A national toy retailer needs a remote-controlled humanoid robot for children of six and up, for play on hard indoor floors. It should travel and turn where it is sent while its legs visibly step, raise both arms, shoot soft darts from one hand and pick up small things with the other. It also shows faces in lights, makes sounds and has a visor that the child can lift. The hand-held 2.4 GHz remote is a separate project.

The retailer reopens its contract every year and may move volume between suppliers. Motors, battery and switches must therefore be common patterns with more than one source, and ordinary line workers must be able to assemble and repair the toy.

The maker is a toy firm with moulding, painting, printing, metallising and assembly. Its regular suppliers cover die casting, springs, turned and headed parts, rubber, textiles, packaging and electronics.

| Need | Target or limit |
|---|---|
| Yearly volume | 60,000 |
| Height; width over everything, arms down | at most 400 mm each |
| Mass | at most 1.3 kg |
| Supply | built in, 3.7 V, charged by USB Type-C |
| Play on one charge | 60 min |
| Speed on a level floor | at least 0.15 m/s |
| Travel of each foot in a step | at least 20 mm |
| Arm travel, launcher reaching level | at least 90° |
| Load in the gripping hand, at any arm height | 40 g |
| Darts ready to fire | at least 4 |
| Dart range | at least 2 m |
| Dart energy; length | at most 0.08 J; at least 57 mm |
| Lift by a carrying handle | 35 N |
| Pull on any part that a child can grip (ASTM F963) | 67 N |

## Design

**What the brief asks of the structure**

Three loads set the sizes: 35 N on the handle, 67 N of pull on a limb, and 40 g held at arm's length. At 60,000 a year, nearly everything can be injection moulded. Half shells that part straight along one direction suit this, and screws join them.

**Stepping without balancing**

| Choice | Options | Result |
|---|---|---|
| Moving about | Powered biped | One hip must carry 1.3 kg at 52 mm: 0.66 N·m, plus balance control. Rejected |
| | Rigid legs on wheels | No step. Rejected |
| | Driven soles, passive legs | Chosen |
| Raising the arms | Spur gears only | Nothing surely holds the arm when the motor stops. Rejected |
| | Worm, spur gears, slip clutch | Chosen |
| Firing | Motor cocks each spring | An even rise of 10 mm in 60° of turn ends at 9 N × 10 mm / 1.05 = 0.086 N·m before friction, above a small gearmotor's 0.08. Rejected |
| | Child cocks, motor releases | Chosen |

Each thigh is 61.5 mm between pivots. A link of equal length behind it forms a parallelogram, so the foot stays flat. A rocker in the pelvis makes the thighs swing in opposition. Without it both could lean the same way and the body would sink. At 12° each way a foot travels 2 × 61.5 × sin 12° = 25.6 mm.

**Feet that drive and steer**

A 130-size motor lies across each foot. Four 10:28 stages give 61:1 to a rear axle with 24 mm soft tyres. At 133 rpm that is 0.17 m/s.

The legs swing only while one foot runs slower than the other, and the body moves at the mean of the two. The slower foot must therefore keep 0.133 m/s: (0.167 + 0.133) / 2 = 0.15 m/s. The feet then pass each other by 2 × 25.6 = 51 mm in about 1.5 s a step; stopping each foot in turn would halve the speed to 0.08 m/s.

The front wheels are hard acetal and turn singly, so they can slide sideways in a turn. With half the weight on the rear axles, a foot's tyres slip at 0.7 × 2.85 N × 12 mm = 0.024 N·m. The drive is rated at 0.04 N·m.

**Arms that hold and give way**

Budgeting 120 g for the claw arm, the shoulder needs (0.12 kg × 75 mm + 0.04 kg × 156 mm) × 9.81 × cos 25° = 0.14 N·m. The angle is the droop of the shoulder axes.

The train is 28 × 2.8 × 2.8 × 3.2 = 702:1. The worm's lead angle is 5.4°, below a friction angle of about 8.5°, so a raised arm stays up without current. At about 28% efficiency and 0.74 A, the motor's 1.85 mN·m gives 0.36 N·m.

A child will force the arm. A 27 N spring therefore presses the last gear against a ridged hub. I estimate slip at 0.36 N·m greased and 0.47 dry. At 0.47 the last mesh carries 42 N, or 42 / (4.65 × 0.7 × 0.3) = 43 MPa in glass-filled nylon of module 0.7. Module 0.5 with the same teeth would see about 84 MPa.

The arm's 43.5 mm drum turns in a 44 mm opening. Leaf switches stop the motor just before the end stops, at 10° and 115°.

**Five darts on one cam**

The barrels stand on a 20 mm circle. Five put the 10 mm dart cups 11.8 mm apart; with six they would touch. Pushing in a dart cocks its spring to 9 N behind a latch, and a cam frees one latch every 72°. That needs about 0.02 N·m of the gearmotor's 0.08. A cross in each barrel passes the flat tail of these darts, but stops a plain 5 mm stick.

**A claw with a gentle grip**

A spring of 8 to 11 N closes three fingers, and an eccentric opens them. Shut, each fingertip presses with 8/3 × 10.3/58 = 0.47 N. At a friction of 0.4 the three hold 0.57 N; 40 g weighs 0.39 N. The eccentric needs up to 11 N × (3.8 + 0.2 × 11) mm = 0.066 N·m, again from a gearmotor rated at 0.08.

**What each family is made of**

| Pieces | Material | Process, and what it asks |
|---|---|---|
| Body and limb shells, gearcases, soles, fingers, barrels, unpainted trims | ABS | Moulded; mostly 2 mm walls (head 1.7, gearcases 1.5), most ribs 1.1 mm at the crest against sink marks. Of these, only the toe slots need slides |
| Waist, shoulder caps, foot trims | ABS | Moulded, painted |
| Visor | ABS | Moulded, with slides for the bores of its rings; metallic coat |
| Window, button, lens, ear caps, claw hub and dome | PC | Moulded, clear or tinted |
| Most gears, wheels, links, rocker, plungers, cam | Acetal | Moulded; slides well on steel and on ABS |
| Output pinions, clutch gears, eccentric, link bar | PA6-GF30 | Moulded; the link bar's pin bores need slides |
| Tyres and dart cups; dart stems | TPE; PP | Moulded; cups moulded over the stems |
| Axles, clutch shafts, claw rod | C10C steel | Cold headed, knurled at pressed seats |
| Hip pins | 23MnB4 steel | Cold headed, hardened to class 8.8 |
| Springs | 304 stainless | Coiled |
| Boards; cell pads | FR4; foam | Soldered; die cut |

**Supply, bought parts and wires**

The four 130 motors, two N20 gearmotors, 103040 cell and the switches are all common patterns; a second source for each has still to be confirmed. The cell holds 1,000 mAh, so an hour allows 1.0 A on average. All loads together draw 5.0 A, below the 6 A fuse.

Hoses of 4 mm from the waist carry five cores to each forearm, and crimped rings behind the walls are meant to take their pull; the crimp's hold at 67 N has yet to be worked out. The foot wires run inside pelvis, thigh and shin.

**Building and opening it**

Gearboxes, feet, forearms and head are closed first. The legs go on while the pelvis is open, because an anvil must back each hip pin's head as its retainer is pressed on. The waist closes round pelvis and cell. Head, arms and lower body are then laid into the front torso, the main board's plugs go in, and six screws close the back. The same six screws open it for repair. The bonded shoulder caps go on last.

**Check against the brief**

| Target | Verdict |
|---|---|
| Yearly volume | To be tested in a pilot run; the processes suit it |
| Height, width | Met: 356 mm with the visor raised; about 302 mm over the forearms, 353 over the hose loops |
| Mass | Met: 1.16 kg |
| Supply | Met: one 3.7 V cell, USB Type-C |
| 60 min of play | To be tested against the 1.0 A average |
| Speed | Not secured: at 3.7 V there is nothing in hand while stepping: 0.15 m/s, against 0.17 with both feet at full speed. At 3.4 V it falls to 0.15 × 3.4 / 3.7 = 0.14 m/s, a miss, so the feet need a faster motor or less reduction; then to be tested on a nearly flat cell |
| Foot travel | Met: 25.6 mm |
| Arm travel | Met: 105°; the barrels are level at 105° of lift and end 7° up |
| 40 g in the claw | Shoulder met by calculation: 0.14 N·m against 0.2 rated; grip to be tested |
| Darts ready | Met: five |
| Dart range | To be tested; estimate 2.3 m at 7 m/s with the barrels 7° up. Level, about 0.25 m above the floor, they reach only 7 × √(2 × 0.25 / 9.81) = 1.6 m, so the remote must send the arm to full lift before a shot |
| Dart energy, length | Met: the spring gives up only about 0.053 J in all; 65 mm |
| Handle, 35 N | To be tested: the grip stands about 21 mm off its seat, so the lift pulls each of the two screws with roughly 70 N; the lower body's share is 15 N on the waist's eight pegs |
| Pull, 67 N | To be tested on limbs, fingers, hoses, visor, trims and dart cups. Down a leg it bends the 5 mm hip pin to 67 × 21 / 12.3 = 114 MPa |

**Where I gave ground**

- The drooping shoulders swing the forearms outward as they rise. Level barrels point about 33° to the side, so the child aims by turning the robot.
- Two tyres on one rigid axle scrub in a turn. I expect 70% of the ideal turning rate with the arms down, and about 35% with both raised and the claw loaded.
- Charging at 0.5 A takes over two hours.
- The claw's gearmotor has only about a fifth in hand.
- Inside corners in torso, head, upper arms, claw arm, thighs and shins are sharp. They need radii like the pelvis's 0.6 mm before moulds are cut. Drop tests should look there first.

design.py (build123d, millimetres) builds the pieces and their assembly, and ends with product, the parts list, where each made piece names the folder of its shop programs. Its other words: bodies: what moves as one, the first standing still; joins: how the copies of a body hold; joints: a tree, each at 0 in the pose drawn; stops: copies that meet at the end of a range; loops: pins that close a linkage; couples: gears, screws, belts and cables; followers: pushed along until they touch; rolls: how it runs on the floor; springs: their two ends; cables: drawn only; order: each copy with the way it comes from, and how far; show: about six seconds of the product at work; along: threaded on before the wire is fixed; beside: lies by the product; bends: pressed aside as the other moves; yearly: how many are made in a year; spec: the ratings, loads, sizes and flows of such a product; drives: what moves each axis; tools: tool points with their payload. Part 1 of 4:

FILE: design.py
"""President: a remote-controlled toy robot with a dart launcher and a claw."""

import math
from bisect import bisect
from functools import cache
from itertools import accumulate

from build123d import *

# Half shells lie with their seam on XY, Y up, and leave the mould along Z; side is 1 above the seam and -1 below.
# A row of a sculpted body is (Y, X from, X to, depth on side 1, depth on side -1, fullness).

# Mouldings and screws
wall = 2.0
rib_t, rib_draft = 1.1, 0.6  # thin enough at the root to leave no sink mark
draft = 0.8  # degrees, on posts and cores
lead_in = 0.3  # on pressed bores
line_w, line_depth = 0.9, 0.5  # moulded panel lines
skin_draft, tube_draft = 1.5, 1.3  # degrees, on outer walls and screw tubes
notch_draft = 4.0  # degrees, on the ends of deep notches, where the mould shuts on itself
cove, root_r, tight_r = 0.8, 0.6, 0.4  # radii of inside corners: between walls, at the roots of ribs, and where room is short
gate_ring, gate_sunk = (4.4, 9.6), 0.5  # a groove in each compound gear's back keeps the gate's stub clear of its neighbour
peg_slot = 0.6
play = 0.15
trim_gap, trim_t = 0.1, 1.2
peg_d, peg_hole_d, peg_depth, glue_gap = 3.0, 3.1, 4.0, 0.1  # pegs are solvent-bonded
far = 70.0  # beyond any shell
screw_d, screw_length, screw_head_d, screw_head_h = 2.6, 8.0, 4.9, 2.1
small_d, small_length, long_length, small_head_d, small_head_h = 2.2, 6.5, 8.0, 4.2, 1.8
post_d, pilot_d, pilot_depth, clear_d = 5.2, 2.05, 9.0, 2.9
tube_d, well_d, well_floor, spigot = 7.6, 5.4, 1.8, 1.2
small_post_d, small_pilot_d, small_clear_d = 4.4, 1.75, 2.4
board_t, board_corner = 1.6, 2.0
hose_d, wire_d = 4.0, 1.1
cord_stop = (6.0, 3.0)  # a ring crimped on the hose behind each wall takes its pull

hip_swing, stride = 6.0, 12.0
left_lift, right_lift = 24.0, 15.5
lift_low, lift_high = 10.0, 115.0  # the open claw clears the knee; the barrels are level at 105 and end 7 degrees up
visor_lift, visor_range = 28.0, 68.0

# Gears, all greased, and their motors
module, output_module, backlash, gear_shift = 0.5, 0.7, 0.05, 0.3  # the backlash comes off each gear
pinion_teeth, wheel_teeth, clutch_teeth = 10, 28, 32
wheel_w, gear_length, gear_step = 2.5, 6.8, 3.45
gear_centres = module * (pinion_teeth + wheel_teeth) / 2
clutch_centres = output_module * (pinion_teeth + clutch_teeth) / 2
pin_d, shaft_d, shaft_end_d = 2.0, 3.0, 2.5
press, motor_press = 0.08, 0.05  # every pressed seat on steel has a knurl or a flat besides
running, gear_running = 0.2, 0.12  # play in bearings, and in the bores of precision-moulded gears
foot_pin, gear_pin = 10.0, 20.0
worm_length, worm_tip_r, worm_root_r = 10.0, 3.05, 1.95
motor_w, motor_t, motor_length, motor_cap, motor_boss = 20.0, 15.0, 25.0, 2.3, 6.15  # FA-130 pattern
motor_shaft, motor_tail = 9.4, 28.6  # its shaft, before and behind the front face
n20_w, n20_t, n20_length, n20_shaft, n20_flat = 12.0, 10.0, 24.0, 10.0, 1.0  # N20 gearmotor
leaf_body, leaf_length, leaf_travel, leaf_strip = (4.0, 7.0, 4.0), 12.0, 0.8, (0.12, 3.2)

# Torso and waist: X to the robot's left, Z forward
torso_y = 4.5
trunk_rows = ((209, -36.5, 36.5, 30, 28.5, 2.6), (215, -39, 39, 31, 28.5, 2.5), (222, -44, 44, 32, 29, 2.4), (230, -49, 49, 34.5, 31, 2.4),
              (238, -53, 53, 37.5, 34, 2.5), (247, -55, 55, 40.5, 37.5, 2.7), (261, -57.5, 57.5, 42.5, 39, 3.2), (274, -56.5, 56.5, 41, 39, 3.4),
              (284, -51, 51, 35.5, 38, 3.2), (293, -45, 45, 26.5, 35, 3.0), (300, -39, 39, 18, 32.5, 2.8), (305, -32, 32, 11, 30.5, 2.7),
              (309, -19, 19, 5, 29, 2.5))
# A pod's row: top X, top Y, bottom X, bottom Y, depth
pod_rows = ((39, 299.5, 39, 257.5, 23.5), (44, 305, 44, 253, 28.5), (51, 309.5, 51, 249.5, 31.5), (57, 311.5, 56.5, 248, 32.5),
            (60.5, 317, 59, 244, 36),
            (68, 320.5, 64, 241.5, 39), (80, 323, 69, 241, 40.5), (91, 320.5, 73, 242, 39.5), (99, 312, 77, 244.5, 36),
            (103, 302.5, 80, 248, 29.5), (102.3, 295.5, 81.3, 249.8, 25), (99.7, 288.2, 82.8, 251.9, 20))
shoulder, droop, pod_opening_r = (90.7, 270.3), 25.0, 22.0
armour_edge = {1: ((0, 211.6), (11, 211.6), (13, 218), (18, 224), (26, 228.5), (36, 235), (46, 243), (52, 247.5), (58, 247.5)),
               -1: ((0, 237), (12, 237.5), (23, 240), (34, 245.5), (43, 247.5), (58, 247.5))}
waist_edge = {1: ((0, 226), (13, 226), (15, 236), (28, 241), (40, 249), (48, 250), (58, 250)), -1: ((0, 250), (58, 250))}
waist_inset, waist_floor = wall + trim_gap, 211.1
waist_pegs = {side: [(s * x, y) for x, y in half for s in (1, -1)]
              for side, half in ((1, ((20.5, 231.5), (37, 242))), (-1, ((6, 243.5), (17, 244))))}
waist_screws = ((28.5, 234.5, 4), (-28.5, 234.5, 4))  # behind the chest's armour
hose_socket, hose_socket_angle, hose_socket_d = (40.5, 224.3), 35.0, 10.0
back_bump_y, back_bump_r, back_bump_z = 241.0, 26.0, 9.5
chest_edge = ((0, 233), (7, 233), (9, 243), (14, 247.5), (17, 255), (16, 264), (13.5, 269), (17, 271.5), (28, 283), (37.5, 293),
              (35, 299), (36.5, 311),
              (19, 311), (18, 296), (11, 288.5), (0, 285))
chest_sunk, chest_pegs = 0.9, ((0, 239), (-15, 279), (15, 279))
chest_rim_r = 0.5  # where the panel's recess would leave a feather edge beside the neck
chest_dimples = ((38.4, 282, 5.6), (33.7, 278, 4.8), (29.5, 274.5, 4.0))
button_y, button_d, button_bezel_d, button_seat_z, button_top_z = 256.0, 20.0, 28.0, 36.5, 42.0
button_travel, button_play = 0.3, 0.3
button_board, button_board_z, button_posts = (38.0, 16.0), 24.0, ((-15.5, 0), (15.5, 0))
tact_w, tact_body_h, tact_h = 6.0, 3.5, 5.0
main_board, main_board_y, main_board_z = (70.0, 42.0), 268.0, 14.0
main_posts = tuple((x * 31, y * 14) for x in (1, -1) for y in (1, -1))
plug_h, signal_pitch, power_plug_h, power_pitch = 6.0, 2.0, 16.5, 3.96  # JST PH, and VH for the cell's current
small_plug_h = 4.5  # JST ZH
main_plugs = {"cell": (29, -1), "panel": (0, -17), "left foot": (-9.5, -17), "right foot": (9.5, -17), "left hose": (-20, -17),
              "right hose": (20, -17), "left shoulder": (-20, 17), "right shoulder": (20, 17), "face": (-5, 17), "button": (8, 17)}
panel_plug, button_pads, face_plug, speaker_plug = (-3, -10.5), (8, -5.5), (0, -10.3), (10.5, -9.5)
light_plugs, light_led = {"hose": (3, -2.7), "motor": (-0.5, 2.7), "switch": (5.8, 2.7)}, (0.5, 0)
usb_shell, usb_h = (8.94, 3.16), 9.3  # USB Type-C receptacle
back_panel = ((0, 283), (20, 283), (26, 277), (26, 254), (21, 248), (11, 248), (8, 252), (0, 252))
switch_y, switch_slot, usb_y, lamp_x = 274.0, (14.0, 7.5), 262.0, -19.0
switch_body, switch_lever, switch_travel, switch_pitch = (12.8, 6.7, 6.4), (3.9, 3.9, 3.0), 2.2, 4.7  # SS-12D10 slide switch
switch_pin_hole, slider_z, slider_flange = 1.5, 7.1, (19.0, 9.5, 1.0)
panel_board, panel_board_y, panel_board_z = (50.0, 28.0), 267.0, -27.0
panel_posts = ((-20, 9), (20, 9), (14, -9))
handle_rows = ((-32, -4.5, 4.5, 9, 9, 4), (-30.5, -5.5, 5.5, 13.5, 13.5, 4), (-24, -5.5, 5.5, 19, 19, 4), (-15, -5.3, 5.3, 24.5, 24.5, 4),
               (0, -5.3, 5.3, 25.5, 25.5, 4),
               (15, -5.3, 5.3, 24.5, 24.5, 4), (24, -5.5, 5.5, 19, 19, 4), (30.5, -5.5, 5.5, 13.5, 13.5, 4), (32, -4.5, 4.5, 9, 9, 4))
handle_arch = ((0, 16), (13, 15.5), (20, 10), (22, -12), (0, -12))
handle_seat, handle_tilt, handle_span = (290.5, -32.0), 26.0, 52.0
cap_edge = {1: ((68, 332), (68.5, 305), (70, 293), (80, 285), (92, 292), (97.5, 310), (107, 315), (107, 332)),
            -1: ((68, 332), (68.5, 312), (70, 304), (82, 296.5), (90.5, 301.5), (96, 311), (107, 315), (107, 332))}
cap_t, cap_pegs = 1.5, {1: ((78, 297), (87, 308)), -1: ((76, 308), (87, 308))}
# A case screw: X, Y, and how far past the seam its post begins
torso_screws = tuple((s * x, y, meet) for s in (1, -1) for x, y, meet in ((39.5, 288.5, 8), (95.5, 302, 4), (67, 249, 4)))
cell, cell_y, cell_lead_y = (42.0, 30.0, 10.0), 232.5, 243.0  # 103040 pouch cell, with its protection folded on one end
cell_pad, foam_t, foam_gap = (38.0, 24.0), 3.0, 2.0
head_recess_r, head_recess_z, head_floor = 28.8, {1: 37.0, -1: 27.0}, 293.6

# Head
head_y, ear_y = 2.5, 317.5
head_rows = ((294, -21.5, 21.5, 31.5, 22, 2.2), (298, -24.5, 24.5, 33, 25, 2.2), (306, -27.5, 27.5, 33, 27.5, 2.2),
             (318, -29.8, 29.8, 31.5, 29.5, 2.2),
             (328, -28.3, 28.3, 29, 28.5, 2.2), (337, -24, 24, 24, 24, 2.2), (344, -17.5, 17.5, 17.5, 17.5, 2.1), (349, -9, 9, 9, 9, 2),
             (350.6, -3, 3, 3, 3, 2))
head_wall, neck_r = 1.7, 13.0
face_edge = ((0, 304.5), (8, 304.5), (16, 307), (19.5, 312), (22, 329), (16, 338), (7, 340), (0, 340))
window_t, window_z, window_peg = 1.5, 9.5, (0, 304.0)
window_edge = ((0, 300), (11, 300), (14.5, 305), (32, 307), (32, 341.2), (0, 341.2))
window_notch = ((310.8, 0), (311.2, 17), (323.8, 17), (324.2, 0))  # clears the ear bushes
chin_block, chin_z = ((0, 294.6), (7.5, 294.6), (6, 308), (0, 308)), 35.6
jaw_edge, jaw_proud = ((0, 296.5), (17, 296.5), (27, 303), (27, 309), (20, 309), (15, 305.5), (0, 305.5)), 0.8
brow_block, brow_z = ((0, 338.2), (6.5, 338.2), (6.5, 346), (0, 346)), 25.0
ear_r, ear_x, ear_stem_d = 10.0, 31.4, 5.0
speaker_y, speaker_d, speaker_t, speaker_z = 323.0, 28.0, 5.0, -21.0
speaker_hole_d, speaker_rings = 1.8, (5.8, 11.5)
face_board, face_board_y, face_board_z, face_posts = (40.0, 25.0), 320.5, 8.0, ((-16.5, -9), (16.5, -9))
led_pitch, led_gap, led_y, mask_t = 3.8, 4.0, 5.0, 4.0
head_screws = ((0, 344.6, 0), (-17.5, 301.5, 4), (17.5, 301.5, 4))
visor_profile = ((33.2, 9.5), (30.3, 19), (25.6, 27), (20.3, 32), (10.5, 36.6), (0, 38))
visor_t, visor_span, visor_shut = 1.5, 96.0, -12.0
visor_notch = ((0, 21), (13, 21), (20.5, 24.5), (20.5, 40), (0, 40))
ring_r, ring_x, ring_web, ledge_r = 10.5, 37.3, 1.5, 15.5
washer_t, washer_squeeze = 0.5, 0.5
bush_d, bush_flange_d, bush_length, bush_flange_t = 5.0, 7.5, 5.0, 1.5

# Pelvis
hip_y, hip_z = 5.5, 180.0
pelvis_rows = ((154.5, -14, 14, 8, 10, 2.6), (157, -24, 24, 18.5, 19.5, 2.8), (163, -31, 31, 26.5, 26.5, 3.2), (172, -32, 32, 32, 31.5, 3.3),
               (184, -32, 32, 33.5, 33, 3.2),
               (190, -32.5, 32.5, 34, 33, 3), (193, -39.5, 39.5, 34, 33, 2.7), (202, -38.3, 38.3, 33, 31.5, 2.7),
               (205.5, -36.5, 36.5, 31.8, 30.5, 2.7),
               (210.9, -35.7, 35.7, 31, 29.5, 2.7))
pelvis_neck_r = 18.0
belt_edge = {1: ((0, 171), (16.5, 186.5), (19, 195), (45, 195), (45, 203), (0, 203)),
             -1: ((0, 173), (11.3, 173), (18.5, 195), (45, 195), (45, 203), (0, 203))}
belt_pegs = {1: ((-20, 199), (20, 199), (0, 185)), -1: ((-12, 198), (12, 198))}
buckle_edge, buckle_z, buckle_y = ((0, 189.5), (7, 193.8), (10.5, 203), (9, 209.7), (0, 210.3)), 38.2, 200.0
buckle_pegs = ((-4, 204.5), (4, 204.5), (0, 196.5))
pelvis_crease = ((17.8, 185), (12, 161))
pelvis_screws = ((-29, 199, 8), (29, 199, 8), (0, 179, 19))
hip_pin_d, hip_head, hip_head_x, hip_seat_x = 5.0, (8.0, 1.6), 10.0, 54.0  # an anvil fits behind the head
hip_tie = 3.7  # a rib so far above and below each pin takes a pull on the leg from its head to the side wall
retainer_bore, retainer_d, retainer_length = 4.0, 8.0, 5.0
rocker_y, rocker_reach, rocker_t, rocker_knob_d, rocker_pin_d = 164.0, 34.5, 4.0, 5.0, 4.0
rocker_flank = ((0, 8), (rocker_reach - 1, 1.8))
bar_d, bar_pin, bar_fin, bar_t, bar_posts, bar_seat_x = 5.0, 32.0, 8.0, 3.4, 14.5, 22.0  # the links hang on steel pins in the bar
bar_press, bar_web = 0.03, 3.9

# Legs: X backward, Z to the robot's left
thigh_x, shin_x, link_x = 50.0, 52.0, 48.0
leg_y, thigh_length, link_behind, link_below = 8.0, 61.5, 17.5, 7.5
hip, knee = ((hip_y - leg_y, hip_z - down) for down in (0, thigh_length))
link_top, link_low = ((x + link_behind, y - link_below) for x, y in (hip, knee))
thigh_rows = ((122, -34, 12, 25, 31, 4), (135, -32.5, 16, 23, 31, 4), (147, -29.5, 19.5, 20.6, 30.5, 4), (150.5, -28.3, 20.5, 20, 27.5, 4),
              (153, -27.4, 21, 19.3, 19.5, 4),
              (157, -25.8, 21.8, 18.3, 17, 4), (168, -20.5, 23, 15.5, 17, 4), (180, -14.5, 22, 12.5, 16.8, 3.8), (187, -9.5, 17.5, 10.5, 15, 3.5),
              (190.3, -4, 12, 7.5, 11.5, 3),
              (191.3, 1, 7.5, 4, 7, 2.6))
tongue_edge, tongue_z = ((-25.5, 136), (-25.5, 113), (-20, 108.5), (1, 108.5), (6.5, 114), (6.5, 136)), {1: 12.0, -1: 16.0}
thigh_screws, plate_screw, plate_peg = ((-14, 160, 4), (-18, 140, 4)), (-7.0, 140.5), (-1.0, 165.0)
knee_relief = ((-16.5, 95), (34, 95), (34, 119), (7, 132.5), (-16.5, 132.5))
thigh_wire_slot, rocker_pocket_t = (3.5, 172.5), 1.3
plate_ends, plate_r, plate_height, plate_slope, plate_z = ((3.0, 175.0), (-6.0, 145.5)), 13.0, 7.0, 13.0, 16.0
plate_panel_r = 8.0
link_path = (link_top, (9.5, 161), (4.5, 138), (link_low[0] - 0.5, 121), link_low)
link_depths = (3.9, 6.5, 6.5, 4.6, 3.9)  # of its I section, in front of that path
link_top_w, link_low_w, link_web, link_eye_d, link_pin_d = 8.0, 16.0, 4.0, 8.6, 5.0
shin_rows = ((22, -24, 28, 22, 22, 2.5), (38, -30, 39.5, 29, 28, 2.5), (48, -30.5, 43, 33, 31.5, 2.5), (62, -28.5, 44, 35, 33.5, 2.5),
             (72, -28.5, 40, 32, 33, 2.5),
             (82, -30, 33, 26.5, 31.5, 2.6), (92, -32, 24, 23, 30.5, 2.8), (101, -33.5, 16, 22.5, 30, 3), (108, -35.5, 11, 23.5, 30.5, 3),
             (114, -33, 8, 21, 28, 3))
boot_rows = ((2, -70, 48, 40.5, 40.5, 3), (6, -73, 50.5, 42, 42, 3), (14, -75, 50.5, 42, 42, 3), (22, -74.5, 50, 41.5, 41.5, 3),
             (32, -71, 49, 37.5, 37.5, 3),
             (40, -66, 47, 31.5, 31.5, 3), (47.5, -59.5, 37, 25, 25, 3), (53, -50, 18, 17.5, 17.5, 2.8), (57, -37, -2, 8, 8, 2.4))
boot_step = 2.6
sole_edge = ((-85, 49), (-59.5, 49), (-50, 41), (-44, 28), (-37, 25.5), (-32, 21), (-27, 13), (-21, 11.5), (22, 11.5), (33, 14), (38, 20),
             (46, 21.5), (60, 22))
trim_edge = ((60, 39.5), (42, 39), (37, 31), (28, 26), (22, 21.5), (9, 19), (-3, 21), (-11, 26), (-20, 29), (-25, 37), (-31, 41),
             (-38.8, 45), (-38.8, 62))
foot_pegs = ((-33, 32), (28, 20))
toe_slots, toe_slot_w, toe_slot_length = ((30, 9), (27, 22)), 4.6, 16.0
ankle, ankle_r, ankle_base_r, ankle_z = (9.0, 42.5), 15.5, 23.0, {1: 41.0, -1: 38.5}
knee_r, knee_face_r, knee_z = 13.5, 10.0, {1: 25.5, -1: 34.5}
disc_split = 160.0  # degrees, the line across the knee and ankle discs
calf_edge, calf_z = ((2, 96), (16, 99.5), (22.5, 106), (23.5, 121), (14.5, 121), (13, 117.5), (2, 117.5)), {1: 11.5, -1: 19.0}
instep_edge, instep_z = ((-38, 44), (-38, 59), (-32, 64.5), (-16, 64.5), (-16, 44)), 12.0
calf_dimples = ((30, 65, 8.0), (25, 72.5, 6.0), (19, 78, 4.5))
shin_screws = ((-64.5, 13, 8), (42.5, 12, 8), (-30, 56.5, 0))
axle_z, rear_axle, wheelbase, tyre_d, tyre_w, tyre_t, axle_length = 12.0, 25.0, 67.0, 24.0, 7.0, 2.0, 49.0
tyre_stretch, idler_pin, gear_seat_d, axle_collar = 0.025, 50.0, 3.3, (4.6, 1.2)
tray_ends, tray_half, tray_floor, tray_lip = (-53.65, 36.65), 26.5, (2.4, 4.0), (-35.0, 15.0, 31.0)
box_ends, box_half, box_wall, box_corner, cover_top = (-48.0, 35.0), 17.2, 2.6, 3.0, 21.6
cover_screws = ((-32.0, 0.0), (9.0, -8.5))

# Shoulder gearbox: Z along the shoulder axis, Y up
case_edge = ((0, -14), (22, -14), (26.5, -9), (26.5, 18), (22.5, 26), (0, 26))
case_wall, case_height, case_u = 1.5, 23.6, -35.0
worm_y, worm_z, worm_start, case_wire_x = 14.0, 9.0, 2.5, 8.0
first_pin = (-math.sqrt(clutch_centres ** 2 - (worm_y - gear_centres) ** 2), worm_y - gear_centres)
second_pin_angle, case_screws = 252.0, ((17.0, -2.0), (-19.0, 20.5))
second_pin = (first_pin[0] + gear_centres * math.cos(math.radians(second_pin_angle)),
              first_pin[1] + gear_centres * math.sin(math.radians(second_pin_angle)))
first_z = worm_z - wheel_w / 2
second_z, third_z = first_z + wheel_w + 0.25, first_z + 2 * (wheel_w + 0.25)
output_w, output_length = 3.9, 9.6
clutch_z, clutch_w, clutch_web, clutch_d = 18.2, 4.9, 3.2, 16.0
clutch_ridges, ridge_h, ridge_land = 18, 0.8, 0.14  # the land as a share of the pitch
hub_journal_d, hub_hex_r, hub_top, clutch_shaft, clutch_collar = 9.0, 4.2, 37.0, 28.4, (6.5, 1.2)
clutch_spring = dict(wire=0.9, outer=6.4, active_coils=6, free_length=16.2,
                     fitted_length=11.5)  # slips at 0.36 N m greased and 0.47 dry, the friction of the sliding gear counted

# Upper arm, hanging, from the shoulder. A row ends with the Z of its seam.
elbow, forearm_splay = (19.8, -20.3, -17.5), 4.2
arm_rows = ((-48, 9, 35.4, 13.2, 13.2, 2, -17.5), (-32, 7.3, 34.3, 13.5, 13.5, 2, -17.5), (-21, 6.3, 33.4, 13.6, 13.6, 2, -17.5),
            (-16, 4.5, 32, 15, 14, 2.1, -16.5),
            (-8, 0, 28, 17, 15, 2.3, -12), (1, -3, 22.5, 16, 15, 2.4, -5.5), (8, -3, 16, 12.5, 12, 2.3, -1.5), (13, -3, 9.5, 6, 6, 2, 0))
drum_r, drum_face, drum_flange_r, drum_back = 21.75, 6.0, 23.3, -4.6
drum_flange_t = 2.2  # it runs close behind the pod's wall, and so keeps lug and tab on their stops and switches
drum_recess = ((10.4, 1), (10, -15.2), (-4, -6.2), (-12, -2.2), (-16, -1.1), (-16.3, 1))  # where the front half laps over the rear drum
lug_radii, lug_w, lug_back = (19.9, 22.7), 4.5, -7.6  # the arm's end stop
lug_room = 24.0  # from the shoulder's axis to the hooks over the gearbox's lid, which lug and tab pass
trip_r, trip_w = drum_r - 1, 2.1  # the tab that closes the two end switches
arm_screw, plug_t, plug_hole = (17.5, -12.0, -10.0), 21.0, {1: 8.6, -1: 9.5}

# Forearms: Y up the arm from its top face, Z forward. A profile is (radius, depth below the top).
launcher_profile = ((20, 0), (25, 7), (25.5, 12), (29, 13.5), (30.5, 18), (33.5, 46), (30.5, 78), (27.3, 84), (26.8, 85.5),
                    (26.3, 103), (24.8, 104.5))
claw_profile = ((17, 0), (23.5, 6), (24, 13), (28.5, 14.5), (31, 19.5), (33.2, 46), (30, 76), (27, 81), (26.3, 82.5), (26.8, 92), (23.5, 96))
socket_t, socket_d, socket_x, arm_hole_r = 46.0, 21.0, 37.0, 13.9
launcher_screws = ((0, -plug_t, 16), (-19.3, -94, 3), (19.3, -94, 3))
claw_screws = ((-17.9, -11, 2), (17.9, -11, 2), (-17, -84.5, 5), (17, -84.5, 5))
claw_panel, claw_panel_y, badge_t, badge_d = (49.0, 50.0, 8.0), -49.0, 43.0, 22.0
hatch_edge = ((0, -32), (13, -32), (13, -55), (19, -62), (19, -81), (0, -81))
sight_edge = ((0, -16), (7, -16), (7, -31), (9.8, -31), (10.3, -50), (9, -72), (10, -77), (3.8, -92), (0, -92))
sight_side = ((-14, 33), (-30, 35.3), (-31.5, 37), (-50.5, 42.3), (-53.5, 42.3), (-57, 41), (-78, 36), (-94, 29))
lens_edge, sight_pegs, sight_pivot_t = ((0, -58), (5.5, -58), (5.5, -74), (3, -80), (0, -80)), ((-4.5, -47.5), (4.5, -47.5)), 42.0
sight_pivot_x = 11.2
light_board, light_hole, light_board_z, launcher_light = (20.0, 11.0), (-6.5, 0), 22.5, (-6.5, -63.5)
claw_window, claw_light_h = (0, 11.5), 3.5  # the claw's lamp shines through this hole of its plate
muzzle_r, muzzle_t, muzzle_plate_r = 22.5, 119.0, 18.5
barrel_circle, barrel_d, barrel_bore, chamber_d, barrels = 10.0, 7.8, 5.2, 6.2, 5
barrel_tip, barrel_step, barrel_back, pack_r, plate_t = 129.0, 101.0, 75.0, 24.0, 2.0
pack_screw_r = 18.7
plunger_head, plunger_stroke, tail_w, tail_t, barb, overtravel, latch_lift = 3.0, 10.0, 2.2, 1.4, 0.6, 0.5, 2.0
shoulder_w = 3.3  # the plunger's stop, clear of its spring's coils
prong_length, prong_t, prong_w, prong_grip = 8.0, 0.9, 1.2, 0.13  # they hold the dart by its flat tail
prong_slot = 2.4  # the arm of each barrel's cross that the prongs run into at a shot, with all the plunger's play
latch_spring_t, latch_leaf, latch_preload, latch_ring_r, latch_rock = 1.5, (1.0, 15.0), 0.3, 18.3, 4.0
dart_spring = dict(wire=0.6, outer=5.6, active_coils=12, free_length=25.0, fitted_length=23.0)  # 9 N cocked, 7 m/s
launcher_motor_t, cam_t, cam_r, lobe_r, switch_lobe_r = 60.0, 67.5, 6.5, 10.7, 5.5
dart_length, dart_d, cup_d, cup_length = 65.0, 5.0, 10.0, 14.0
dart_rib, dart_tail, key_slot, key_t = 1.2, 13.0, 1.5, 2.0  # only the dart's flat tail passes the cross in each barrel
claw_plate_t, claw_plate_r, finger_t, finger_circle, hub_r, hub_ball_r = 92.0, 23.5, 105.5, 20.0, 19.0, 6.4
hub_post_r, finger_half, finger_range, lever, knob_r = 14.6, 5.5, 40.0, 11.0, 2.2
finger_edge = ((-5, 2), (-2.5, 5.3), (3, 5.3), (6.5, 0), (9, -19), (11.5, -22), (11.5, -31), (8, -33), (-6, -57), (-7.5, -56.5),
               (-10.5, -61), (-16.3, -58),
               (-16.3, -53), (-2.5, -27), (-5, -10))
finger_screws, blade_edge, blade_teeth = ((4.3, -27.0), (-10.3, -52.0)), ((-3, -22), (-14, -26), (-18.6, -52), (-14, -53)), 9
finger_lines = (((-12.5, -44.5), (-0.5, -51.5)), ((7.5, -30.5), (11.5, -34.5)))
spool_d, spool_t, rod_length, rod_head, guide_top = 22.6, 2.4, 37.0, (5.0, 1.0), 84.0
rod_cap_d, rod_cap_h, rod_cap_grip, lever_half = 15.0, 5.9, 4.5, 4.0
anvil_hole_d = 3.0  # in the dome: a pin backs the rod through it while disc and cap are pressed on
eccentric_r, eccentric_t, eccentric_hub = 11.0, 2.9, (8.0, 4.8)
claw_stroke = 2 * lever * math.sin(math.radians(finger_range / 2))
knob = (-lever * math.cos(math.radians(finger_range / 2)), claw_stroke / 2)
spool_half = spool_t + knob_r + 0.1
rod_end = finger_t - knob[1] + spool_half
claw_motor_t = rod_end - rod_length - eccentric_r + claw_stroke / 2
# 8 to 11 N, which asks 0.07 N m of the motor
claw_spring = dict(wire=0.7, outer=10.0, active_coils=7, free_length=39.5,
                   fitted_length=round(claw_plate_t - plate_t - (rod_end - rod_length + spool_t), 2))


# ---------------------------------------------------------------- features that many pieces share

def tan(degrees):
    return math.tan(math.radians(degrees))


def polar(r, degrees, centre=(0, 0)):
    return centre[0] + r * math.cos(math.radians(degrees)), centre[1] + r * math.sin(math.radians(degrees))


def both(half):
    """An outline that is symmetric about X = 0, from its right half."""
    return [*(p for p in half if p[0] or p[1] not in [q[1] for q in half if q[0]]), *((-x, y) for x, y in reversed(half) if x)]


def rectangle(width, height, at=(0, 0)):
    return [(at[0] + sx * width / 2, at[1] + sy * height / 2) for sx, sy in ((-1, -1), (1, -1), (1, 1), (-1, 1))]


def hexagon(r, turn=0):
    return [polar(r, turn + 60 * k) for k in range(6)]


def corners(points):
    return zip([points[-1], *points[:-1]], points, [*points[1:], points[0]])


def anticlockwise(points):
    return list(points) if sum(b[0] * c[1] - b[1] * c[0] for _, b, c in corners(points)) > 0 else list(points)[::-1]


def inset(points, by):
    """The outline moved inward by that much; outward if negative."""
    moved = []
    for a, b, c in corners(anticlockwise(points)):
        n, m = (Vector(p[1] - q[1], q[0] - p[0]).normalized() for p, q in ((a, b), (b, c)))
        moved.append(tuple(Vector(b) + (n + m) * (by / (1 + n.dot(m))))[:2])
    return moved


def outline(points, radius=0.0, z=0.0):
    """A face at height z, its corners rounded as far as its sides allow."""
    stops = []
    for a, b, c in corners([Vector(*p, z) for p in anticlockwise(points)]):
        u, v = (a - b).normalized(), (c - b).normalized()
        half = math.radians(u.get_angle(v)) / 2
        cut = min(radius / math.tan(half), 0.45 * (a - b).length, 0.45 * (c - b).length)
        r = cut * math.tan(half)
        stops.append((b + u * cut, b + (u + v).normalized() * (r / math.sin(half) - r), b + v * cut) if cut > 0.15 else (b,))
    edges = []
    for here, after in zip(stops, stops[1:] + stops[:1]):
        edges += [Edge.make_three_point_arc(*here)] if len(here) == 3 else []
        edges.append(Edge.make_line(here[-1], after[0]))
    return Face(Wire(edges))


def prism(points, z0=-far, z1=far, radius=0.0):
    return Solid.extrude(outline(points, radius, z0), (0, 0, z1 - z0))


def block(points, z0, z1, radius=0.0, angle=draft):
    """A prism with draft: it has the outline at z0 and narrows toward z1, or widens if the angle is negative."""
    by = abs(z1 - z0) * tan(angle)
    if radius:
        big, za, zb = (points, z0, z1) if by > 0 else (inset(points, by), z1, z0)
        face = outline(big, radius, za)
        return Solid.extrude_taper(face if zb > za else -face, (0, 0, zb - za), abs(angle))
    low, high = ([Vector(*p, z) for p in ring] for ring, z in ((anticlockwise(points), z0), (inset(points, by), z1)))
    sides = [(low[k - 1], low[k], high[k], high[k - 1]) for k in range(len(low))]
    return Solid(Shell([Face(Wire.make_polygon(ring)) for ring in (low, high, *sides)])).fix()


def zone(points, side, z=0.0, radius=0.0, angle=1.0):
    """A prism with draft right through a half shell; it has the outline at height z."""
    return block(inset(points, -(z + 2) * tan(angle)), -side * 2, side * 46, radius, angle)


def rib(a, b, z0, z1, thickness=rib_t):
    """A rib from a to b, with its crest at z0 and its root toward z1."""
    across = Vector(a[1] - b[1], b[0] - a[0]).normalized() * (thickness / 2)
    return block([tuple(Vector(p) + across * s)[:2] for p, s in ((a, 1), (a, -1), (b, -1), (b, 1))], z0, z1, angle=-rib_draft)


def panel_line(a, b, z0, z1):
    """The steel that moulds a line from a to b, its edge at z0."""
    across = Vector(a[1] - b[1], b[0] - a[0]).normalized() * (line_w / 2)
    return block([tuple(Vector(p) + across * s)[:2] for p, s in ((a, 1), (a, -1), (b, -1), (b, 1))], z0, z1, angle=-draft)


def rod(at, d, z0, z1):
    return Solid.make_cylinder(d / 2, abs(z1 - z0), Plane((*at[:2], min(z0, z1))))


def cone(at, d0, d1, z0, z1):
    return Solid.make_cone(d0 / 2, d1 / 2, abs(z1 - z0), Plane((*at[:2], z0), x_dir=(0.8, 0.6, 0), z_dir=(0, 0, z1 - z0)))


def post(at, d, z0, z1, angle=draft):
    """A post or core pin, d across at z0, that grows toward its root at z1."""
    return cone(at, d, d + 2 * abs(z1 - z0) * tan(angle), z0, z1)


def turned(profile, side=0, past=False):
    """A body of revolution about Y from (radius, Y) points; three points in a list are an arc.

    With side: the half on that side, or with past the whole, its seam behind.
    """
    edges, last = [], None
    for step in [*profile, profile[0]]:
        first, end = (step[0], step[-1]) if isinstance(step, list) else (step, step)
        edges += [Edge.make_line(last, first)] if last and math.dist(last, first) > 1e-6 else []
        edges += [Edge.make_three_point_arc(*step)] if isinstance(step, list) else []
        last = end
    face = Face(Wire(edges))
    if side and not past:
        return Solid.revolve(face, 180, Axis((0, 0, 0), (0, -side, 0)))
    return Solid.revolve(face.rotate(Axis.Y, 90 * (side or 1)), 360, Axis.Y)


def upright(shape):
    """A shape built along Z, laid along Y."""
    return shape.rotate(Axis.X, -90)


def sideways(points, x0=-far, x1=far, radius=0.0):
    """A prism along X, from (Y, Z) points."""
    return Plane.YZ * prism(points, x0, x1, radius)


def half_space(side, z=0.0):
    return prism(rectangle(1000, 1000), z, z + side * 200)


def fused(*solids):
    return solids[0].fuse(*solids[1:])


def inside_corners(shape, where=lambda middle: True):
    """The edges in which two of its faces meet in a sharp inside corner, chosen by where their middles lie."""
    normals = {}
    for face in shape.faces():
        for edge in face.edges():
            normals.setdefault(edge, []).append(face.normal_at(edge @ 0.5))
    return ShapeList(edge for edge, n in normals.items() if n[0].cross(n[-1]).dot(edge % 0.5) < -0.5 and where(edge @ 0.5))


def coved(room, y):
    """The room inside a shell, rounded where the wall meets the deck or floor at that height."""
    return room.fillet(cove, [max((e for e in room.edges() if abs((e @ 0.5).Y - y) < 1), key=lambda e: e.length)])


def at_level(edges, z):
    return edges.filter_by(Plane.XY).filter_by_position(Axis.Z, z - 0.01, z + 0.01)


def rooted(shape, z, radius=root_r):
    """A rib or post that stands on a floor at z, with its root rounded."""
    stood = shape.fuse(half_space(-1, z))
    return stood.fillet(radius, at_level(inside_corners(stood), z)).cut(half_space(-1, z))


def skin_at(form, at, side):
    """The point and the normal of a form's outer surface over a place on the seam."""
    return max(form.find_intersection_points(Axis((*at[:2], 0), (0, 0, 1))), key=lambda hit: hit[0].Z * side)


def dent(form, at, side, shape, depth):
    """What a prism takes out of a form's skin, down to a flat floor that follows the skin at one place."""
    point, normal = skin_at(form, at, side)
    return shape & Solid.make_cylinder(30, 8, Plane(point - normal * depth, z_dir=normal))


def bore(at, d, z0, z1):
    """A cored hole from its mouth at z0, d across half-way down."""
    return post(at, d - abs(z1 - z0) * tan(draft), z1, z0)


def mouth(d, z, way):
    """The lead-in of a bore about Z that begins at z and runs that way."""
    return cone((0, 0), d + 2 * lead_in + 0.2, d - 0.2, z - way * 0.1, z + way * (lead_in + 0.1))


def cored(form, places, d, depths, side):
    """The cores that run on from the floors of pilot holes toward a form's skin, so that their posts leave no sink marks."""
    cores = []
    for at, z in zip(places, depths):
        floor = min(side * skin_at(form, polar(d / 2, a, at), side)[0].Z for a in (0, 90, 180, 270)) - wall
        depth = min(floor - z, 7 * d)
        cores += [post(at, d - 2 * depth * tan(rib_draft), side * (z + depth), side * (z - 0.5), rib_draft)] if depth > 1 else []
    return cores


def peg_holes(form, places, side):
    """Holes for the pegs of a trim, which come from outside."""
    return [post(at, peg_hole_d - 6 * tan(draft), (z := skin_at(form, at, side)[0].Z) - side * (peg_depth + 3), z + side * 3) for at in places]


def pegs(form, places, side):
    return [post(at, peg_d, skin_at(form, at, side)[0].Z - side * peg_depth, side * far) for at in places]


def screw_posts(screws, side):
    """The posts that case screws bite into, on the half at that side."""
    return [post(s, post_d, side * (s[2] or -2), side * far) for s in screws]


def screw_pilots(form, screws, side):
    return [*(bore(s, pilot_d, side * (s[2] - 0.5), side * (s[2] + pilot_depth)) for s in screws),
            *cored(form, screws, pilot_d - 0.2, [s[2] + pilot_depth for s in screws], side)]


def screw_tubes(screws, side):
    """The tubes round the screws' heads, inside the half at that side."""
    return [post(s, tube_d + 0.2 + 2 * s[2] * tan(tube_draft), -side * 2, side * far, tube_draft) for s in screws]


def screw_noses(screws, side):
    """Where those tubes stand past the seam and cup the posts."""
    return [post(s, tube_d, -side * (s[2] + spigot), 0, tube_draft) for s in screws]


def screw_wells(screws, side):
    return [fused(post(s, well_d, side * (well_floor - s[2]), side * far), rod(s, clear_d, side * (well_floor + 1 - s[2]), -side * (s[2] + 1)),
                  rod(s, post_d + 0.25, -side * s[2], -side * (s[2] + spigot + 0.2))) for s in screws]


def small_posts(places, z, side):
    """Posts for small screws, from their tops at z to the wall on that side, and their pilot holes."""
    return [post(at, small_post_d, z, side * far)
            for at in places], [bore(at, small_pilot_d, z - side * 0.5, z + side * small_length) for at in places]


def shifted(places, x=0.0, y=0.0):
    return [(p[0] + x, p[1] + y) for p in places]


def stepped(*steps):
    """The profile of a headed pin along Z, from (diameter, from, to) of each step; its ends are chamfered."""
    points = [(d / 2, z) for d, *ends in steps for z in ends]
    (r0, z0), (r1, z1) = points[0], points[-1]
    return [(0, z0), (r0 - 0.3, z0), (r0, z0 + 0.3), *points[1:-1], (r1, z1 - 0.3), (r1 - 0.3, z1), (0, z1)]


def headed(profile):
    with BuildPart() as pin:
        with BuildSketch(Plane.XZ):
            Polygon(*profile, align=None)
        revolve(axis=Axis.Z)
    return pin.part


def cradle(ribs, envelope):
    """Ribs that are notched for the part they carry."""
    return [solid for r in ribs for solid in r.cut(envelope).solids()]


# ---------------------------------------------------------------- sculpted bodies

def section(a, b, high, fullness, slope, mid=0.0, lean=0.0):
    """Points on half a superellipse that stands on the chord from a to b; its flanks lean in by slope, for draft."""
    middle, half = ((a[0] + b[0]) / 2, (a[1] + b[1]) / 2), math.dist(a, b) / 2
    narrow, fine = min(slope * abs(high), 0.6 * half), []
    for k in range(201):
        c, rise = math.cos(k * math.pi / 200), math.sin(k * math.pi / 200) ** (2 / fullness) if 0 < k < 200 else 0
        out = (1 - narrow * rise / half) * math.copysign(abs(c) ** (2 / fullness), c)
        fine.append((middle[0] + (b[0] - middle[0]) * out, middle[1] + (b[1] - middle[1]) * out + lean * abs(high) * rise, mid + high * rise))
    run = [0, *accumulate(math.dist(p, q) for p, q in zip(fine, fine[1:]))]
    return [between(fine, run, run[-1] * k / 32) for k in range(33)]


def lofted(sections):
    """The solid under a smooth skin through sections."""
    skin = Face.make_surface_from_array_of_points(sections, tol=0.03, min_deg=3, max_deg=3)
    ends = [min(skin.edges(), key=lambda e: e.distance_to(points[len(points) // 2])) for points in (sections[0], sections[-1])]
    rims = [e for e in skin.edges() if e not in ends]
    chords = [Edge.make_line(e @ 0, e @ 1) for e in ends]
    flat = abs(sections[0][0][2] - sections[-1][0][2]) < 1e-6
    seam = Face(Wire([*rims, *chords])) if flat else Face.make_surface_from_curves(rims[0], rims[1].reversed())
    return Solid(Shell([skin, seam, *(Face(Wire([e, c])) for e, c in zip(ends, chords))])).fix()


def between(rows, run, s):
    k = min(bisect(run, s), len(run) - 1) - 1
    t = (s - run[k]) / (run[k + 1] - run[k])
    return tuple(u + (v - u) * t for u, v in zip(rows[k], rows[k + 1]))


def steps_of(rows):
    return [math.hypot(b[0] - a[0], max(abs(v - u) for u, v in zip(a[1:5], b[1:5]))) for a, b in zip(rows, rows[1:])]

def faired(rows, count):
    """Rows at even steps, on curves that pass through the given ones and never overshoot them."""
    steps = steps_of(rows)
    run = [0, *accumulate(steps)]
    rates = [[(v - u) / h for u, v in zip(a, b)] for a, b, h in zip(rows, rows[1:], steps)]
    slopes = [rates[0], *([2 * p * q / (p + q) if p * q > 0 else 0 for p, q in zip(a, b)] for a, b in zip(rates, rates[1:])), rates[-1]]
    out = []
    for i in range(count):
        s = i * run[-1] / (count - 1)
        k = min(bisect(run, s), len(steps)) - 1
        t, h = (s - run[k]) / steps[k], steps[k]
        out.append(tuple((1 + 2 * t) * (1 - t) ** 2 * a + t * (1 - t) ** 2 * h * p + t * t * (3 - 2 * t) * b + t * t * (t - 1) * h * q
                         for a, b, p, q in zip(rows[k], rows[k + 1], slopes[k], slopes[k + 1])))
    return out


def offset_rows(rows, depth, shut):
    """The rows of the surface that lies so deep under the given ones; an end that is shut moves in, an open one runs past."""
    run = [r[0] for r in rows]
    first, last = run[0] + (depth if shut[0] else 0), run[-1] - (depth if shut[1] else 0)
    ball = [(depth * math.sin(t), depth * math.cos(t)) for t in (math.pi * (k / 24 - 0.5) for k in range(25))]
    least, most = (min, max) if depth > 0 else (max, min)
    out = []
    for k in range(241):
        y = first + (last - first) * (1 - math.cos(math.pi * k / 240)) / 2
        near = [(between(rows, run, min(max(y + dy, run[0]), run[-1])), reach) for dy, reach in ball]
        row = (y, most(r[1] + d for r, d in near), *(least(r[i] - d for r, d in near) for i in (2, 3, 4)), *near[12][0][5:])
        out += [row] if min((row[2] - row[1]) / 2, row[3]) > 1.5 else []
    return [(r[0] + (k == len(out) - 1 and not shut[1]) - (k == 0 and not shut[0]), *r[1:]) for k, r in enumerate(out)]


@cache
def body(rows, side, depth=0.0, shut=(True, True), sections=48):
    """The half on that side of a smooth solid through rows. With depth: the solid that far under its skin, which reaches past the seam."""
    fine = faired([(*r[:3], r[3 if side > 0 else 4], r[3 if side > 0 else 4], r[5], r[6] if len(r) > 6 else 0) for r in rows], 240)
    fine = offset_rows(fine, depth, shut) if depth else fine
    run = [0, *accumulate(steps_of(fine))]
    even = [between(fine, run, run[-1] * k / (sections - 1)) for k in range(sections)]
    even = [even[0], *(tuple((u + 2 * v + w) / 4 for u, v, w in zip(*even[k - 1:k + 2])) for k in range(1, sections - 1)), even[-1]]
    past, skin = 1.0 if depth > 0 else 0.0, []
    for k, (y, x0, x1, high, _, fullness, mid) in enumerate(even):
        a, b = even[max(k - 1, 0)], even[min(k + 1, sections - 1)]
        steep = min(math.hypot(1, max(abs(b[1] - a[1]), abs(b[2] - a[2])) / (b[0] - a[0])), 4)
        share = k / (sections - 1)
        lean = tan(draft + 0.1) * (shut[0] * (1 - share) - shut[1] * share)
        skin.append(section((x0, y), (x1, y), side * (high + past), fullness, tan(skin_draft) * steep, mid - side * past, lean))
    return lofted(skin)


@cache
def pod(side, depth=0.0, first=0):
    """Half the left shoulder pod: round sections that fan out from the chest to the arm's opening."""
    rows, skin, past = faired(pod_rows, 48), [], 1.4 if depth > 0 else 0.0
    for k, row in list(enumerate(rows))[first:]:
        before, after = rows[max(k - 1, 0)], rows[min(k + 1, len(rows) - 1)]
        ends = [Vector(row[i:i + 2]) + Vector(after[i + 1] - before[i + 1], before[i] - after[i]).normalized() * (way * depth)
                for i, way in ((0, 1), (2, -1))]
        thinner = (math.dist(row[:2], row[2:4]) - (ends[0] - ends[1]).length) / 2
        skin.append(section(tuple(ends[1])[:2], tuple(ends[0])[:2], side * (row[4] - thinner + past), 2.05, tan(skin_draft), -side * past))
    return lofted(skin)


def gear_outline(teeth, shift, m=module):
    """An involute spur gear of 20 degrees, with a tooth on +X; its roots are fully rounded."""
    pitch_r = m * teeth / 2
    base, root, tip = pitch_r * math.cos(math.radians(20)), pitch_r - m * (1.25 - shift), pitch_r + m * (1 + shift)
    involute = lambda r: math.tan(angle := math.acos(min(base / r, 1))) - angle
    half = lambda r: math.degrees((m * (math.pi / 2 + 2 * shift * tan(20)) - backlash) / (2 * pitch_r) + involute(pitch_r) - involute(r))
    radii, edges = (base, (base + tip) / 2, tip), []
    for k in range(teeth):
        at = 360 * k / teeth
        rising, falling = ([polar(r, at + way * half(r)) for r in radii] for way in (-1, 1))
        edges += [Edge.make_three_point_arc(*rising), Edge.make_line(rising[-1], falling[-1]), Edge.make_three_point_arc(*falling[::-1]),
                  Edge.make_three_point_arc(falling[0], polar(root, at + 180 / teeth), polar(base, at + 360 / teeth - half(base)))]
    return Face(Wire(edges))


def meshed(turn, teeth, toward, follower_teeth):
    """The turn at which a gear meshes with a driver that stands at that turn, seen from it in the direction toward."""
    return toward + 180 + (toward - turn) * teeth / follower_teeth + 180 / follower_teeth


# ---------------------------------------------------------------- legs; the left one has its outer half on side 1

def tongue_face(side):
    """Where the knee tongue's face lies in the shin, with its play."""
    return side * (tongue_z[side] + 0.3) + thigh_x - shin_x


def knee_ear(side, depth=0.0):
    low, top = tongue_face(side) - side * bool(depth), side * (knee_z[side] - depth)
    profile = [(0, low), (knee_r - depth, low), (knee_r - 0.4 - depth, top - side * 4), (knee_face_r - depth / 2, top), (0, top)]
    return Pos(knee) * turned(profile).rotate(Axis.X, 90)


def ankle_disc(side, depth=0.0):
    top, low = side * (ankle_z[side] - depth), side * 5
    profile = [(0, low), (ankle_base_r + 3 - depth, low), (ankle_base_r - 3.5 - depth, top - side * 4), (ankle_r - depth / 2, top), (0, top)]
    return Pos(ankle) * turned(profile).rotate(Axis.X, 90)


def sole_zone(side, depth=0.0):
    """Where the white sole and toe cap stand proud of the boot."""
    return zone(inset([*sole_edge, (60, -10), (-85, -10)], depth), side, 20)


@cache
def shin_form(side, depth=0.0):
    past = -side * bool(depth)
    return fused(body(shin_rows, side, depth), body(boot_rows, side, boot_step + depth * 0.9) & half_space(side, past),
                 body(boot_rows, side, depth) & sole_zone(side, depth),
                 ankle_disc(side, depth), knee_ear(side, depth), block(inset(calf_edge, depth), past, side * (calf_z[side] - depth), angle=2),
                 block(inset(instep_edge, depth), past, side * (instep_z - depth), 3, 3))


def shin_openings(side):
    """The slots for the thigh's tongue and the link, and the window for the sole tray."""
    tongue = [(tongue_edge[0][0] - 2.6, 135), (tongue_edge[0][0] - 2.6, 108), (11, 108), (11, 113.5), (13.4, 115), (13.4, 135)]
    link = [(9, 135), (9, 113), (20.5, 113), (21, 135)]
    window = rectangle(tray_ends[1] - tray_ends[0] + 2 * play, 6.5, (sum(tray_ends) / 2, 1.25))
    return [block(tongue, -side * 2, tongue_face(side), angle=notch_draft), block(link, -side * 2, link_x - shin_x + side * (link_low_w / 2 + 0.4)),
            block(window, side * (tray_half + play), -side * 2, angle=-notch_draft)]


def toe_slot_tools(side):
    """The slots in the toe cap, from the front."""
    return [sideways(rectangle(toe_slot_length, toe_slot_w, (y, side * z)), -2 * far, -50, 2) for y, z in toe_slots]


def disc_lines(side):
    """The lines that split the rings of the ankle and knee discs."""
    discs = ((ankle, ankle_disc, ankle_z, 9.5, ankle_base_r - 4), (knee, knee_ear, knee_z, 5.5, knee_r + 1))
    return [panel_line(polar(inner, a, at), polar(outer, a, at), side * (top[side] - 3.6), side * (top[side] + 1)).cut(disc(side, line_depth))
            for at, disc, top, inner, outer in discs for a in (disc_split, disc_split + 180)]


def shin_half(side):
    form, to_link = shin_form(side), link_x - shin_x + side * (link_low_w / 2 + 0.3)
    ribs = [rib((tray_lip[0], 7.2), (tray_lip[1], 7.2), side * (tray_half + 0.5), side * far, 1.2),
            *(rib((x, 7.2), (x, 15), side * (tray_half + 1.5), side * far) for x in (-29, -16, -3, 10)),
            post(link_low, link_eye_d - 1, to_link, side * far)]
    ribs += screw_posts(shin_screws, side) if side > 0 else screw_tubes(shin_screws, side)
    boot, knee_meet = body(boot_rows, side, boot_step), tongue_face(1) + 1.5
    dents = [slot.cut(body(boot_rows, side, 0.6)) for slot in toe_slot_tools(side)]
    with BuildPart() as shin:
        add(form)
        add(shin_form(side, wall).cut(*ribs), mode=Mode.SUBTRACT)
        add([*shin_openings(side), *peg_holes(boot, foot_pegs, side), *dents, *disc_lines(side)], mode=Mode.SUBTRACT)
        if side > 0:
            add([post(knee, post_d, knee_meet, knee_z[side] - 1), post(link_low, link_pin_d - 0.3, to_link - link_low_w - 3, to_link + 1)])
            add([*screw_pilots(form, shin_screws, side), bore(knee, pilot_d, knee_meet - 1, knee_meet + pilot_depth),
                 post(link_low, 2, 7, to_link - link_low_w - 4),
                 *(dent(form, d, side, rod(d, d[2], 0, far), 0.6) for d in calf_dimples),
                 *(rod(at, d, z[side] - 0.6, far).cut(rod(at, d / 2, 0, far)) for at, d, z in ((ankle, 20, ankle_z), (knee, 12, knee_z)))],
                mode=Mode.SUBTRACT)
        else:
            add([*screw_noses(shin_screws, side), post(knee, tube_d, knee_meet + spigot, 1 - knee_z[side])])
            add([*screw_wells([*shin_screws, (*knee, knee_meet)], side), rod(link_low, link_pin_d - 0.1, to_link + 1, to_link - 2.9),
                 cone(ankle, 21, 24, 0.8 - ankle_z[side], -1 - ankle_z[side]),
                 cone(knee, 12, 14, 0.6 - knee_z[side], -1 - knee_z[side])], mode=Mode.SUBTRACT)
    return shin.part


@cache
def make_left_shin_outer():
    return shin_half(1)


@cache
def make_left_shin_inner():
    return shin_half(-1)


def make_right_shin_outer():
    return mirror(make_left_shin_outer(), Plane.XY)


def make_right_shin_inner():
    return mirror(make_left_shin_inner(), Plane.XY)


@cache
def make_foot_trim_left():
    with BuildPart() as trim:
        add(body(boot_rows, 1, boot_step - trim_gap - trim_t))
        add(zone([(-70, 0), (60, 0), *trim_edge, (-70, trim_edge[-1][1])], 1, 20) & half_space(1, trim_gap), mode=Mode.INTERSECT)
        add([body(boot_rows, 1, boot_step - trim_gap).cut(*pegs(body(boot_rows, 1, boot_step), foot_pegs, 1)),
             sole_zone(1, -0.25)], mode=Mode.SUBTRACT)
    return trim.part


def make_foot_trim_right():
    return mirror(make_foot_trim_left(), Plane.XY)


@cache
def thigh_form(side, depth=0.0):
    past = -side * bool(depth)
    relief = block(inset(knee_relief, -depth), side * (tongue_z[side] - depth), side * 40, knee_r + depth, -1)
    return body(thigh_rows, side, depth,
                sections=64).cut(relief).fuse(block(inset(tongue_edge, depth), past, side * (tongue_z[side] - depth), 5 - depth, 1))


def thigh_openings(side):
    """The notches in which the link's ends move, and the way out for the foot's wires."""
    middle = link_x - thigh_x
    upper = block([(8.5, 163.5), (30, 162), (30, 182), (8.5, 181)], -side * 2, middle + link_top_w / 2 + 0.4 if side > 0 else -far / 2)
    lower = block([(7, 115), (30, 115), (30, 138), (3.6, 138), (3.6, 117.3), (7, 117.3)], -side * 2, middle + side * (link_low_w / 2 + 0.6))
    return [upper, lower, block(rectangle(6, 6, (-14, 109)), -side * 2, side * 2.5)]


def thigh_half(side):
    bearing, seat = hip_pin_d + running, hip_seat_x - play - thigh_x
    rocker_hole = rectangle(rocker_knob_d + 0.5, rocker_t + 4, (hip[0], rocker_y))
    if side > 0:
        ribs = [*screw_tubes(thigh_screws, side), post(hip, retainer_d + 3.2, seat - wall, far), post(plate_screw, post_d, 12, far)]
    else:
        ribs = [*screw_posts(thigh_screws, side), post(hip, hip_pin_d + 3.4, -9.5, -far),
                block(inset(rocker_hole, -rocker_pocket_t), -11.5, -far, angle=-draft)]
    with BuildPart() as thigh:
        add(thigh_form(side))
        add(thigh_form(side, wall).cut(*ribs), mode=Mode.SUBTRACT)
        if side > 0:
            add(screw_noses(thigh_screws, side))
            add([*screw_wells(thigh_screws, side), rod(hip, bearing, 0, seat + 1), post(hip, retainer_d + 0.6, seat, far),
                 bore(plate_screw, pilot_d, 25, 11),
                 *peg_holes(thigh_form(side), [plate_peg], side)], mode=Mode.SUBTRACT)
        else:
            add(post(hip, hip_pin_d + 4, -17.7, -15))
            add([*screw_pilots(thigh_form(side), thigh_screws, side), post(hip, bearing - 0.06, -9, -20), block(rocker_hole, -10, -far / 2, angle=-draft),
                 block(rectangle(9, 4.4, (thigh_wire_slot[0] + 2.3, thigh_wire_slot[1])), -10, -far / 2, 2, -draft)], mode=Mode.SUBTRACT)
        add([*thigh_openings(side),
             rod(knee, tube_d + 0.3 + 2 * tan(draft) * (tongue_z[1] + 1 - side * tongue_z[side]), 0, side * far)], mode=Mode.SUBTRACT)
    return thigh.part


@cache
def make_left_thigh_outer():
    return thigh_half(1)


@cache
def make_left_thigh_inner():
    return thigh_half(-1)


def make_right_thigh_outer():
    return mirror(make_left_thigh_outer(), Plane.XY)


def make_right_thigh_inner():
    return mirror(make_left_thigh_inner(), Plane.XY)


def plate_level(y):
    """The height of the sloping face that a thigh plate stands on."""
    return plate_z + (160 - y) * tan(plate_slope)


def plate_loft(*steps):
    """A round-ended body on that face, through outlines of (height, radius)."""
    (x0, y0), (x1, y1) = plate_ends
    rings = []
    for lift, r in steps:
        way = math.degrees(math.atan2(y0 - y1, x0 - x1))
        points = [polar(r, way + turn + 45 * k, end) for end, turn in zip(plate_ends, (-90, 90)) for k in range(5)]
        points = [Vector(x, y, plate_level(y) + lift) for x, y in points]
        rings.append(Wire([Edge.make_three_point_arc(*points[0:5:2]), Edge.make_line(*points[4:6]), Edge.make_three_point_arc(*points[5:10:2]),
                           Edge.make_line(points[9], points[0])]))
    return Solid.make_loft(rings, ruled=True)


def plate_form(depth=0.0):
    return plate_loft((-9 - depth, plate_r + 0.6 - depth), (plate_height - 2.5 - depth / 2, plate_r - 0.5 - depth),
                      (plate_height - depth, plate_r - 3 - depth / 2))


plate_screw_z = plate_level(plate_screw[1]) + 4


@cache
def make_left_thigh_plate():
    skin = body(thigh_rows, 1, -trim_gap, sections=64)
    with BuildPart() as plate:
        add(plate_form())
        add(plate_loft((plate_height - line_depth, plate_panel_r), (plate_height + 1, plate_panel_r + 1)), mode=Mode.SUBTRACT)
        add(plate_form(1.8).cut(post(plate_screw, tube_d, 20, far), *pegs(thigh_form(1), [plate_peg], 1)), mode=Mode.SUBTRACT)
        add(skin.cut(*pegs(thigh_form(1), [plate_peg], 1)), mode=Mode.SUBTRACT)
        add([post(plate_screw, well_d, plate_screw_z, far), post(plate_screw, clear_d, 18, far)], mode=Mode.SUBTRACT)
    return plate.part


def make_right_thigh_plate():
    return mirror(make_left_thigh_plate(), Plane.XY)


def link_band(front, back):
    """The outline between two offsets of the link's bowed path, each given for every point of it."""
    normals = [Vector(a[1] - b[1], b[0] - a[0]).normalized() for a, b in zip(link_path, link_path[1:])]
    mitres = [normals[0], *((n + m) / (1 + n.dot(m)) for n, m in zip(normals, normals[1:])), normals[-1]]
    edge = lambda offsets: [tuple(Vector(p) + n * by)[:2] for p, n, by in zip(link_path, mitres, offsets)]
    return edge(front) + edge(back)[::-1]


def make_leg_link():
    width = sideways([(100, 0), (100, link_low_w / 2), (140, link_low_w / 2), (158, link_top_w / 2), (180, link_top_w / 2), (180, 0)])
    back, front = lambda by: [by] * len(link_path), lambda by: [by - depth for depth in link_depths]
    with BuildPart() as link:
        add([block(link_band(back(1.2), back(3.3)), 0, link_low_w / 2 + 1), block(link_band(front(0), front(2.1)), 0, link_low_w / 2 - 2),
             block(link_band(front(1), back(2)), 0, link_web / 2),
             *(post(at, link_eye_d - 0.2, link_low_w / 2 + 1, 0) for at in (link_top, link_low))])
        add(width, mode=Mode.INTERSECT)
        add([post(link_top, bar_d + 0.25, 0, far), post(link_low, link_pin_d + 0.25, 0, far)], mode=Mode.SUBTRACT)
        mirror(about=Plane.XY)
    return link.part


# ---------------------------------------------------------------- foot drive: X backward, Z up

front_axle = rear_axle - wheelbase
foot_pins = [rear_axle - gear_centres * k for k in (3, 2, 1)]
foot_motor_x = rear_axle - 4 * gear_centres
gear_faces = [box_half - box_wall - play - gear_step * k for k in range(4)]
foot_motor_y = gear_faces[0] - gear_length - play - box_wall
box_plan = rectangle(box_ends[1] - box_ends[0], 2 * box_half, (sum(box_ends) / 2, 0))
box_room = rectangle(box_ends[1] - box_ends[0] - 3, 2 * (box_half - box_wall), (sum(box_ends) / 2, 0))


def motor_outline(grow=0.0):
    """The flatted can of a 130 motor, across its axis."""
    r, flat = motor_w / 2 + grow, motor_t / 2 + grow
    x = math.sqrt(r * r - flat * flat)
    return Face(Wire([Edge.make_line((-x, -flat), (x, -flat)), Edge.make_three_point_arc((x, -flat), (r, 0), (x, flat)),
                      Edge.make_line((x, flat), (-x, flat)), Edge.make_three_point_arc((-x, flat), (-r, 0), (-x, -flat))]))


def foot_seats():
    """The bearings of axles, pins and motor, which tray and cover share."""
    along = lambda x, d, y0, y1: Pos(x, 0, axle_z) * upright(rod((0, 0), d, y0, y1))
    return [*(along(x, shaft_d + gear_running, -box_half - 1, box_half + 1) for x in (rear_axle, front_axle)),
            *(along(x, pin_d + 0.06, y - gear_length - 1.62, y + 1.7) for x, y in zip(foot_pins, gear_faces)),
            along(foot_motor_x, motor_boss + 0.1, 0, foot_motor_y + box_wall + 1),
            Pos(foot_motor_x, foot_motor_y, axle_z) * upright(Solid.extrude(motor_outline(0.08), (0, 0, -motor_length - 0.1)))]


def foot_pillows(z):
    """The motor's wall and the pins' pillows, from the axles' plane to z."""
    pillows = [rectangle(23, box_wall - 0.2, (foot_motor_x + 1, foot_motor_y + box_wall / 2 + 0.1))]
    for x, y in list(zip(foot_pins, gear_faces))[1:]:
        pillows += [rectangle(5, box_wall + 1.5 * (y > 10), (x + 0.6, y + play + (box_wall + 1.5 * (y > 10)) / 2)),
                    rectangle(5, box_wall, (x, y - gear_length - play - box_wall / 2))]
    return [block(p, axle_z, z, angle=-draft) for p in pillows]
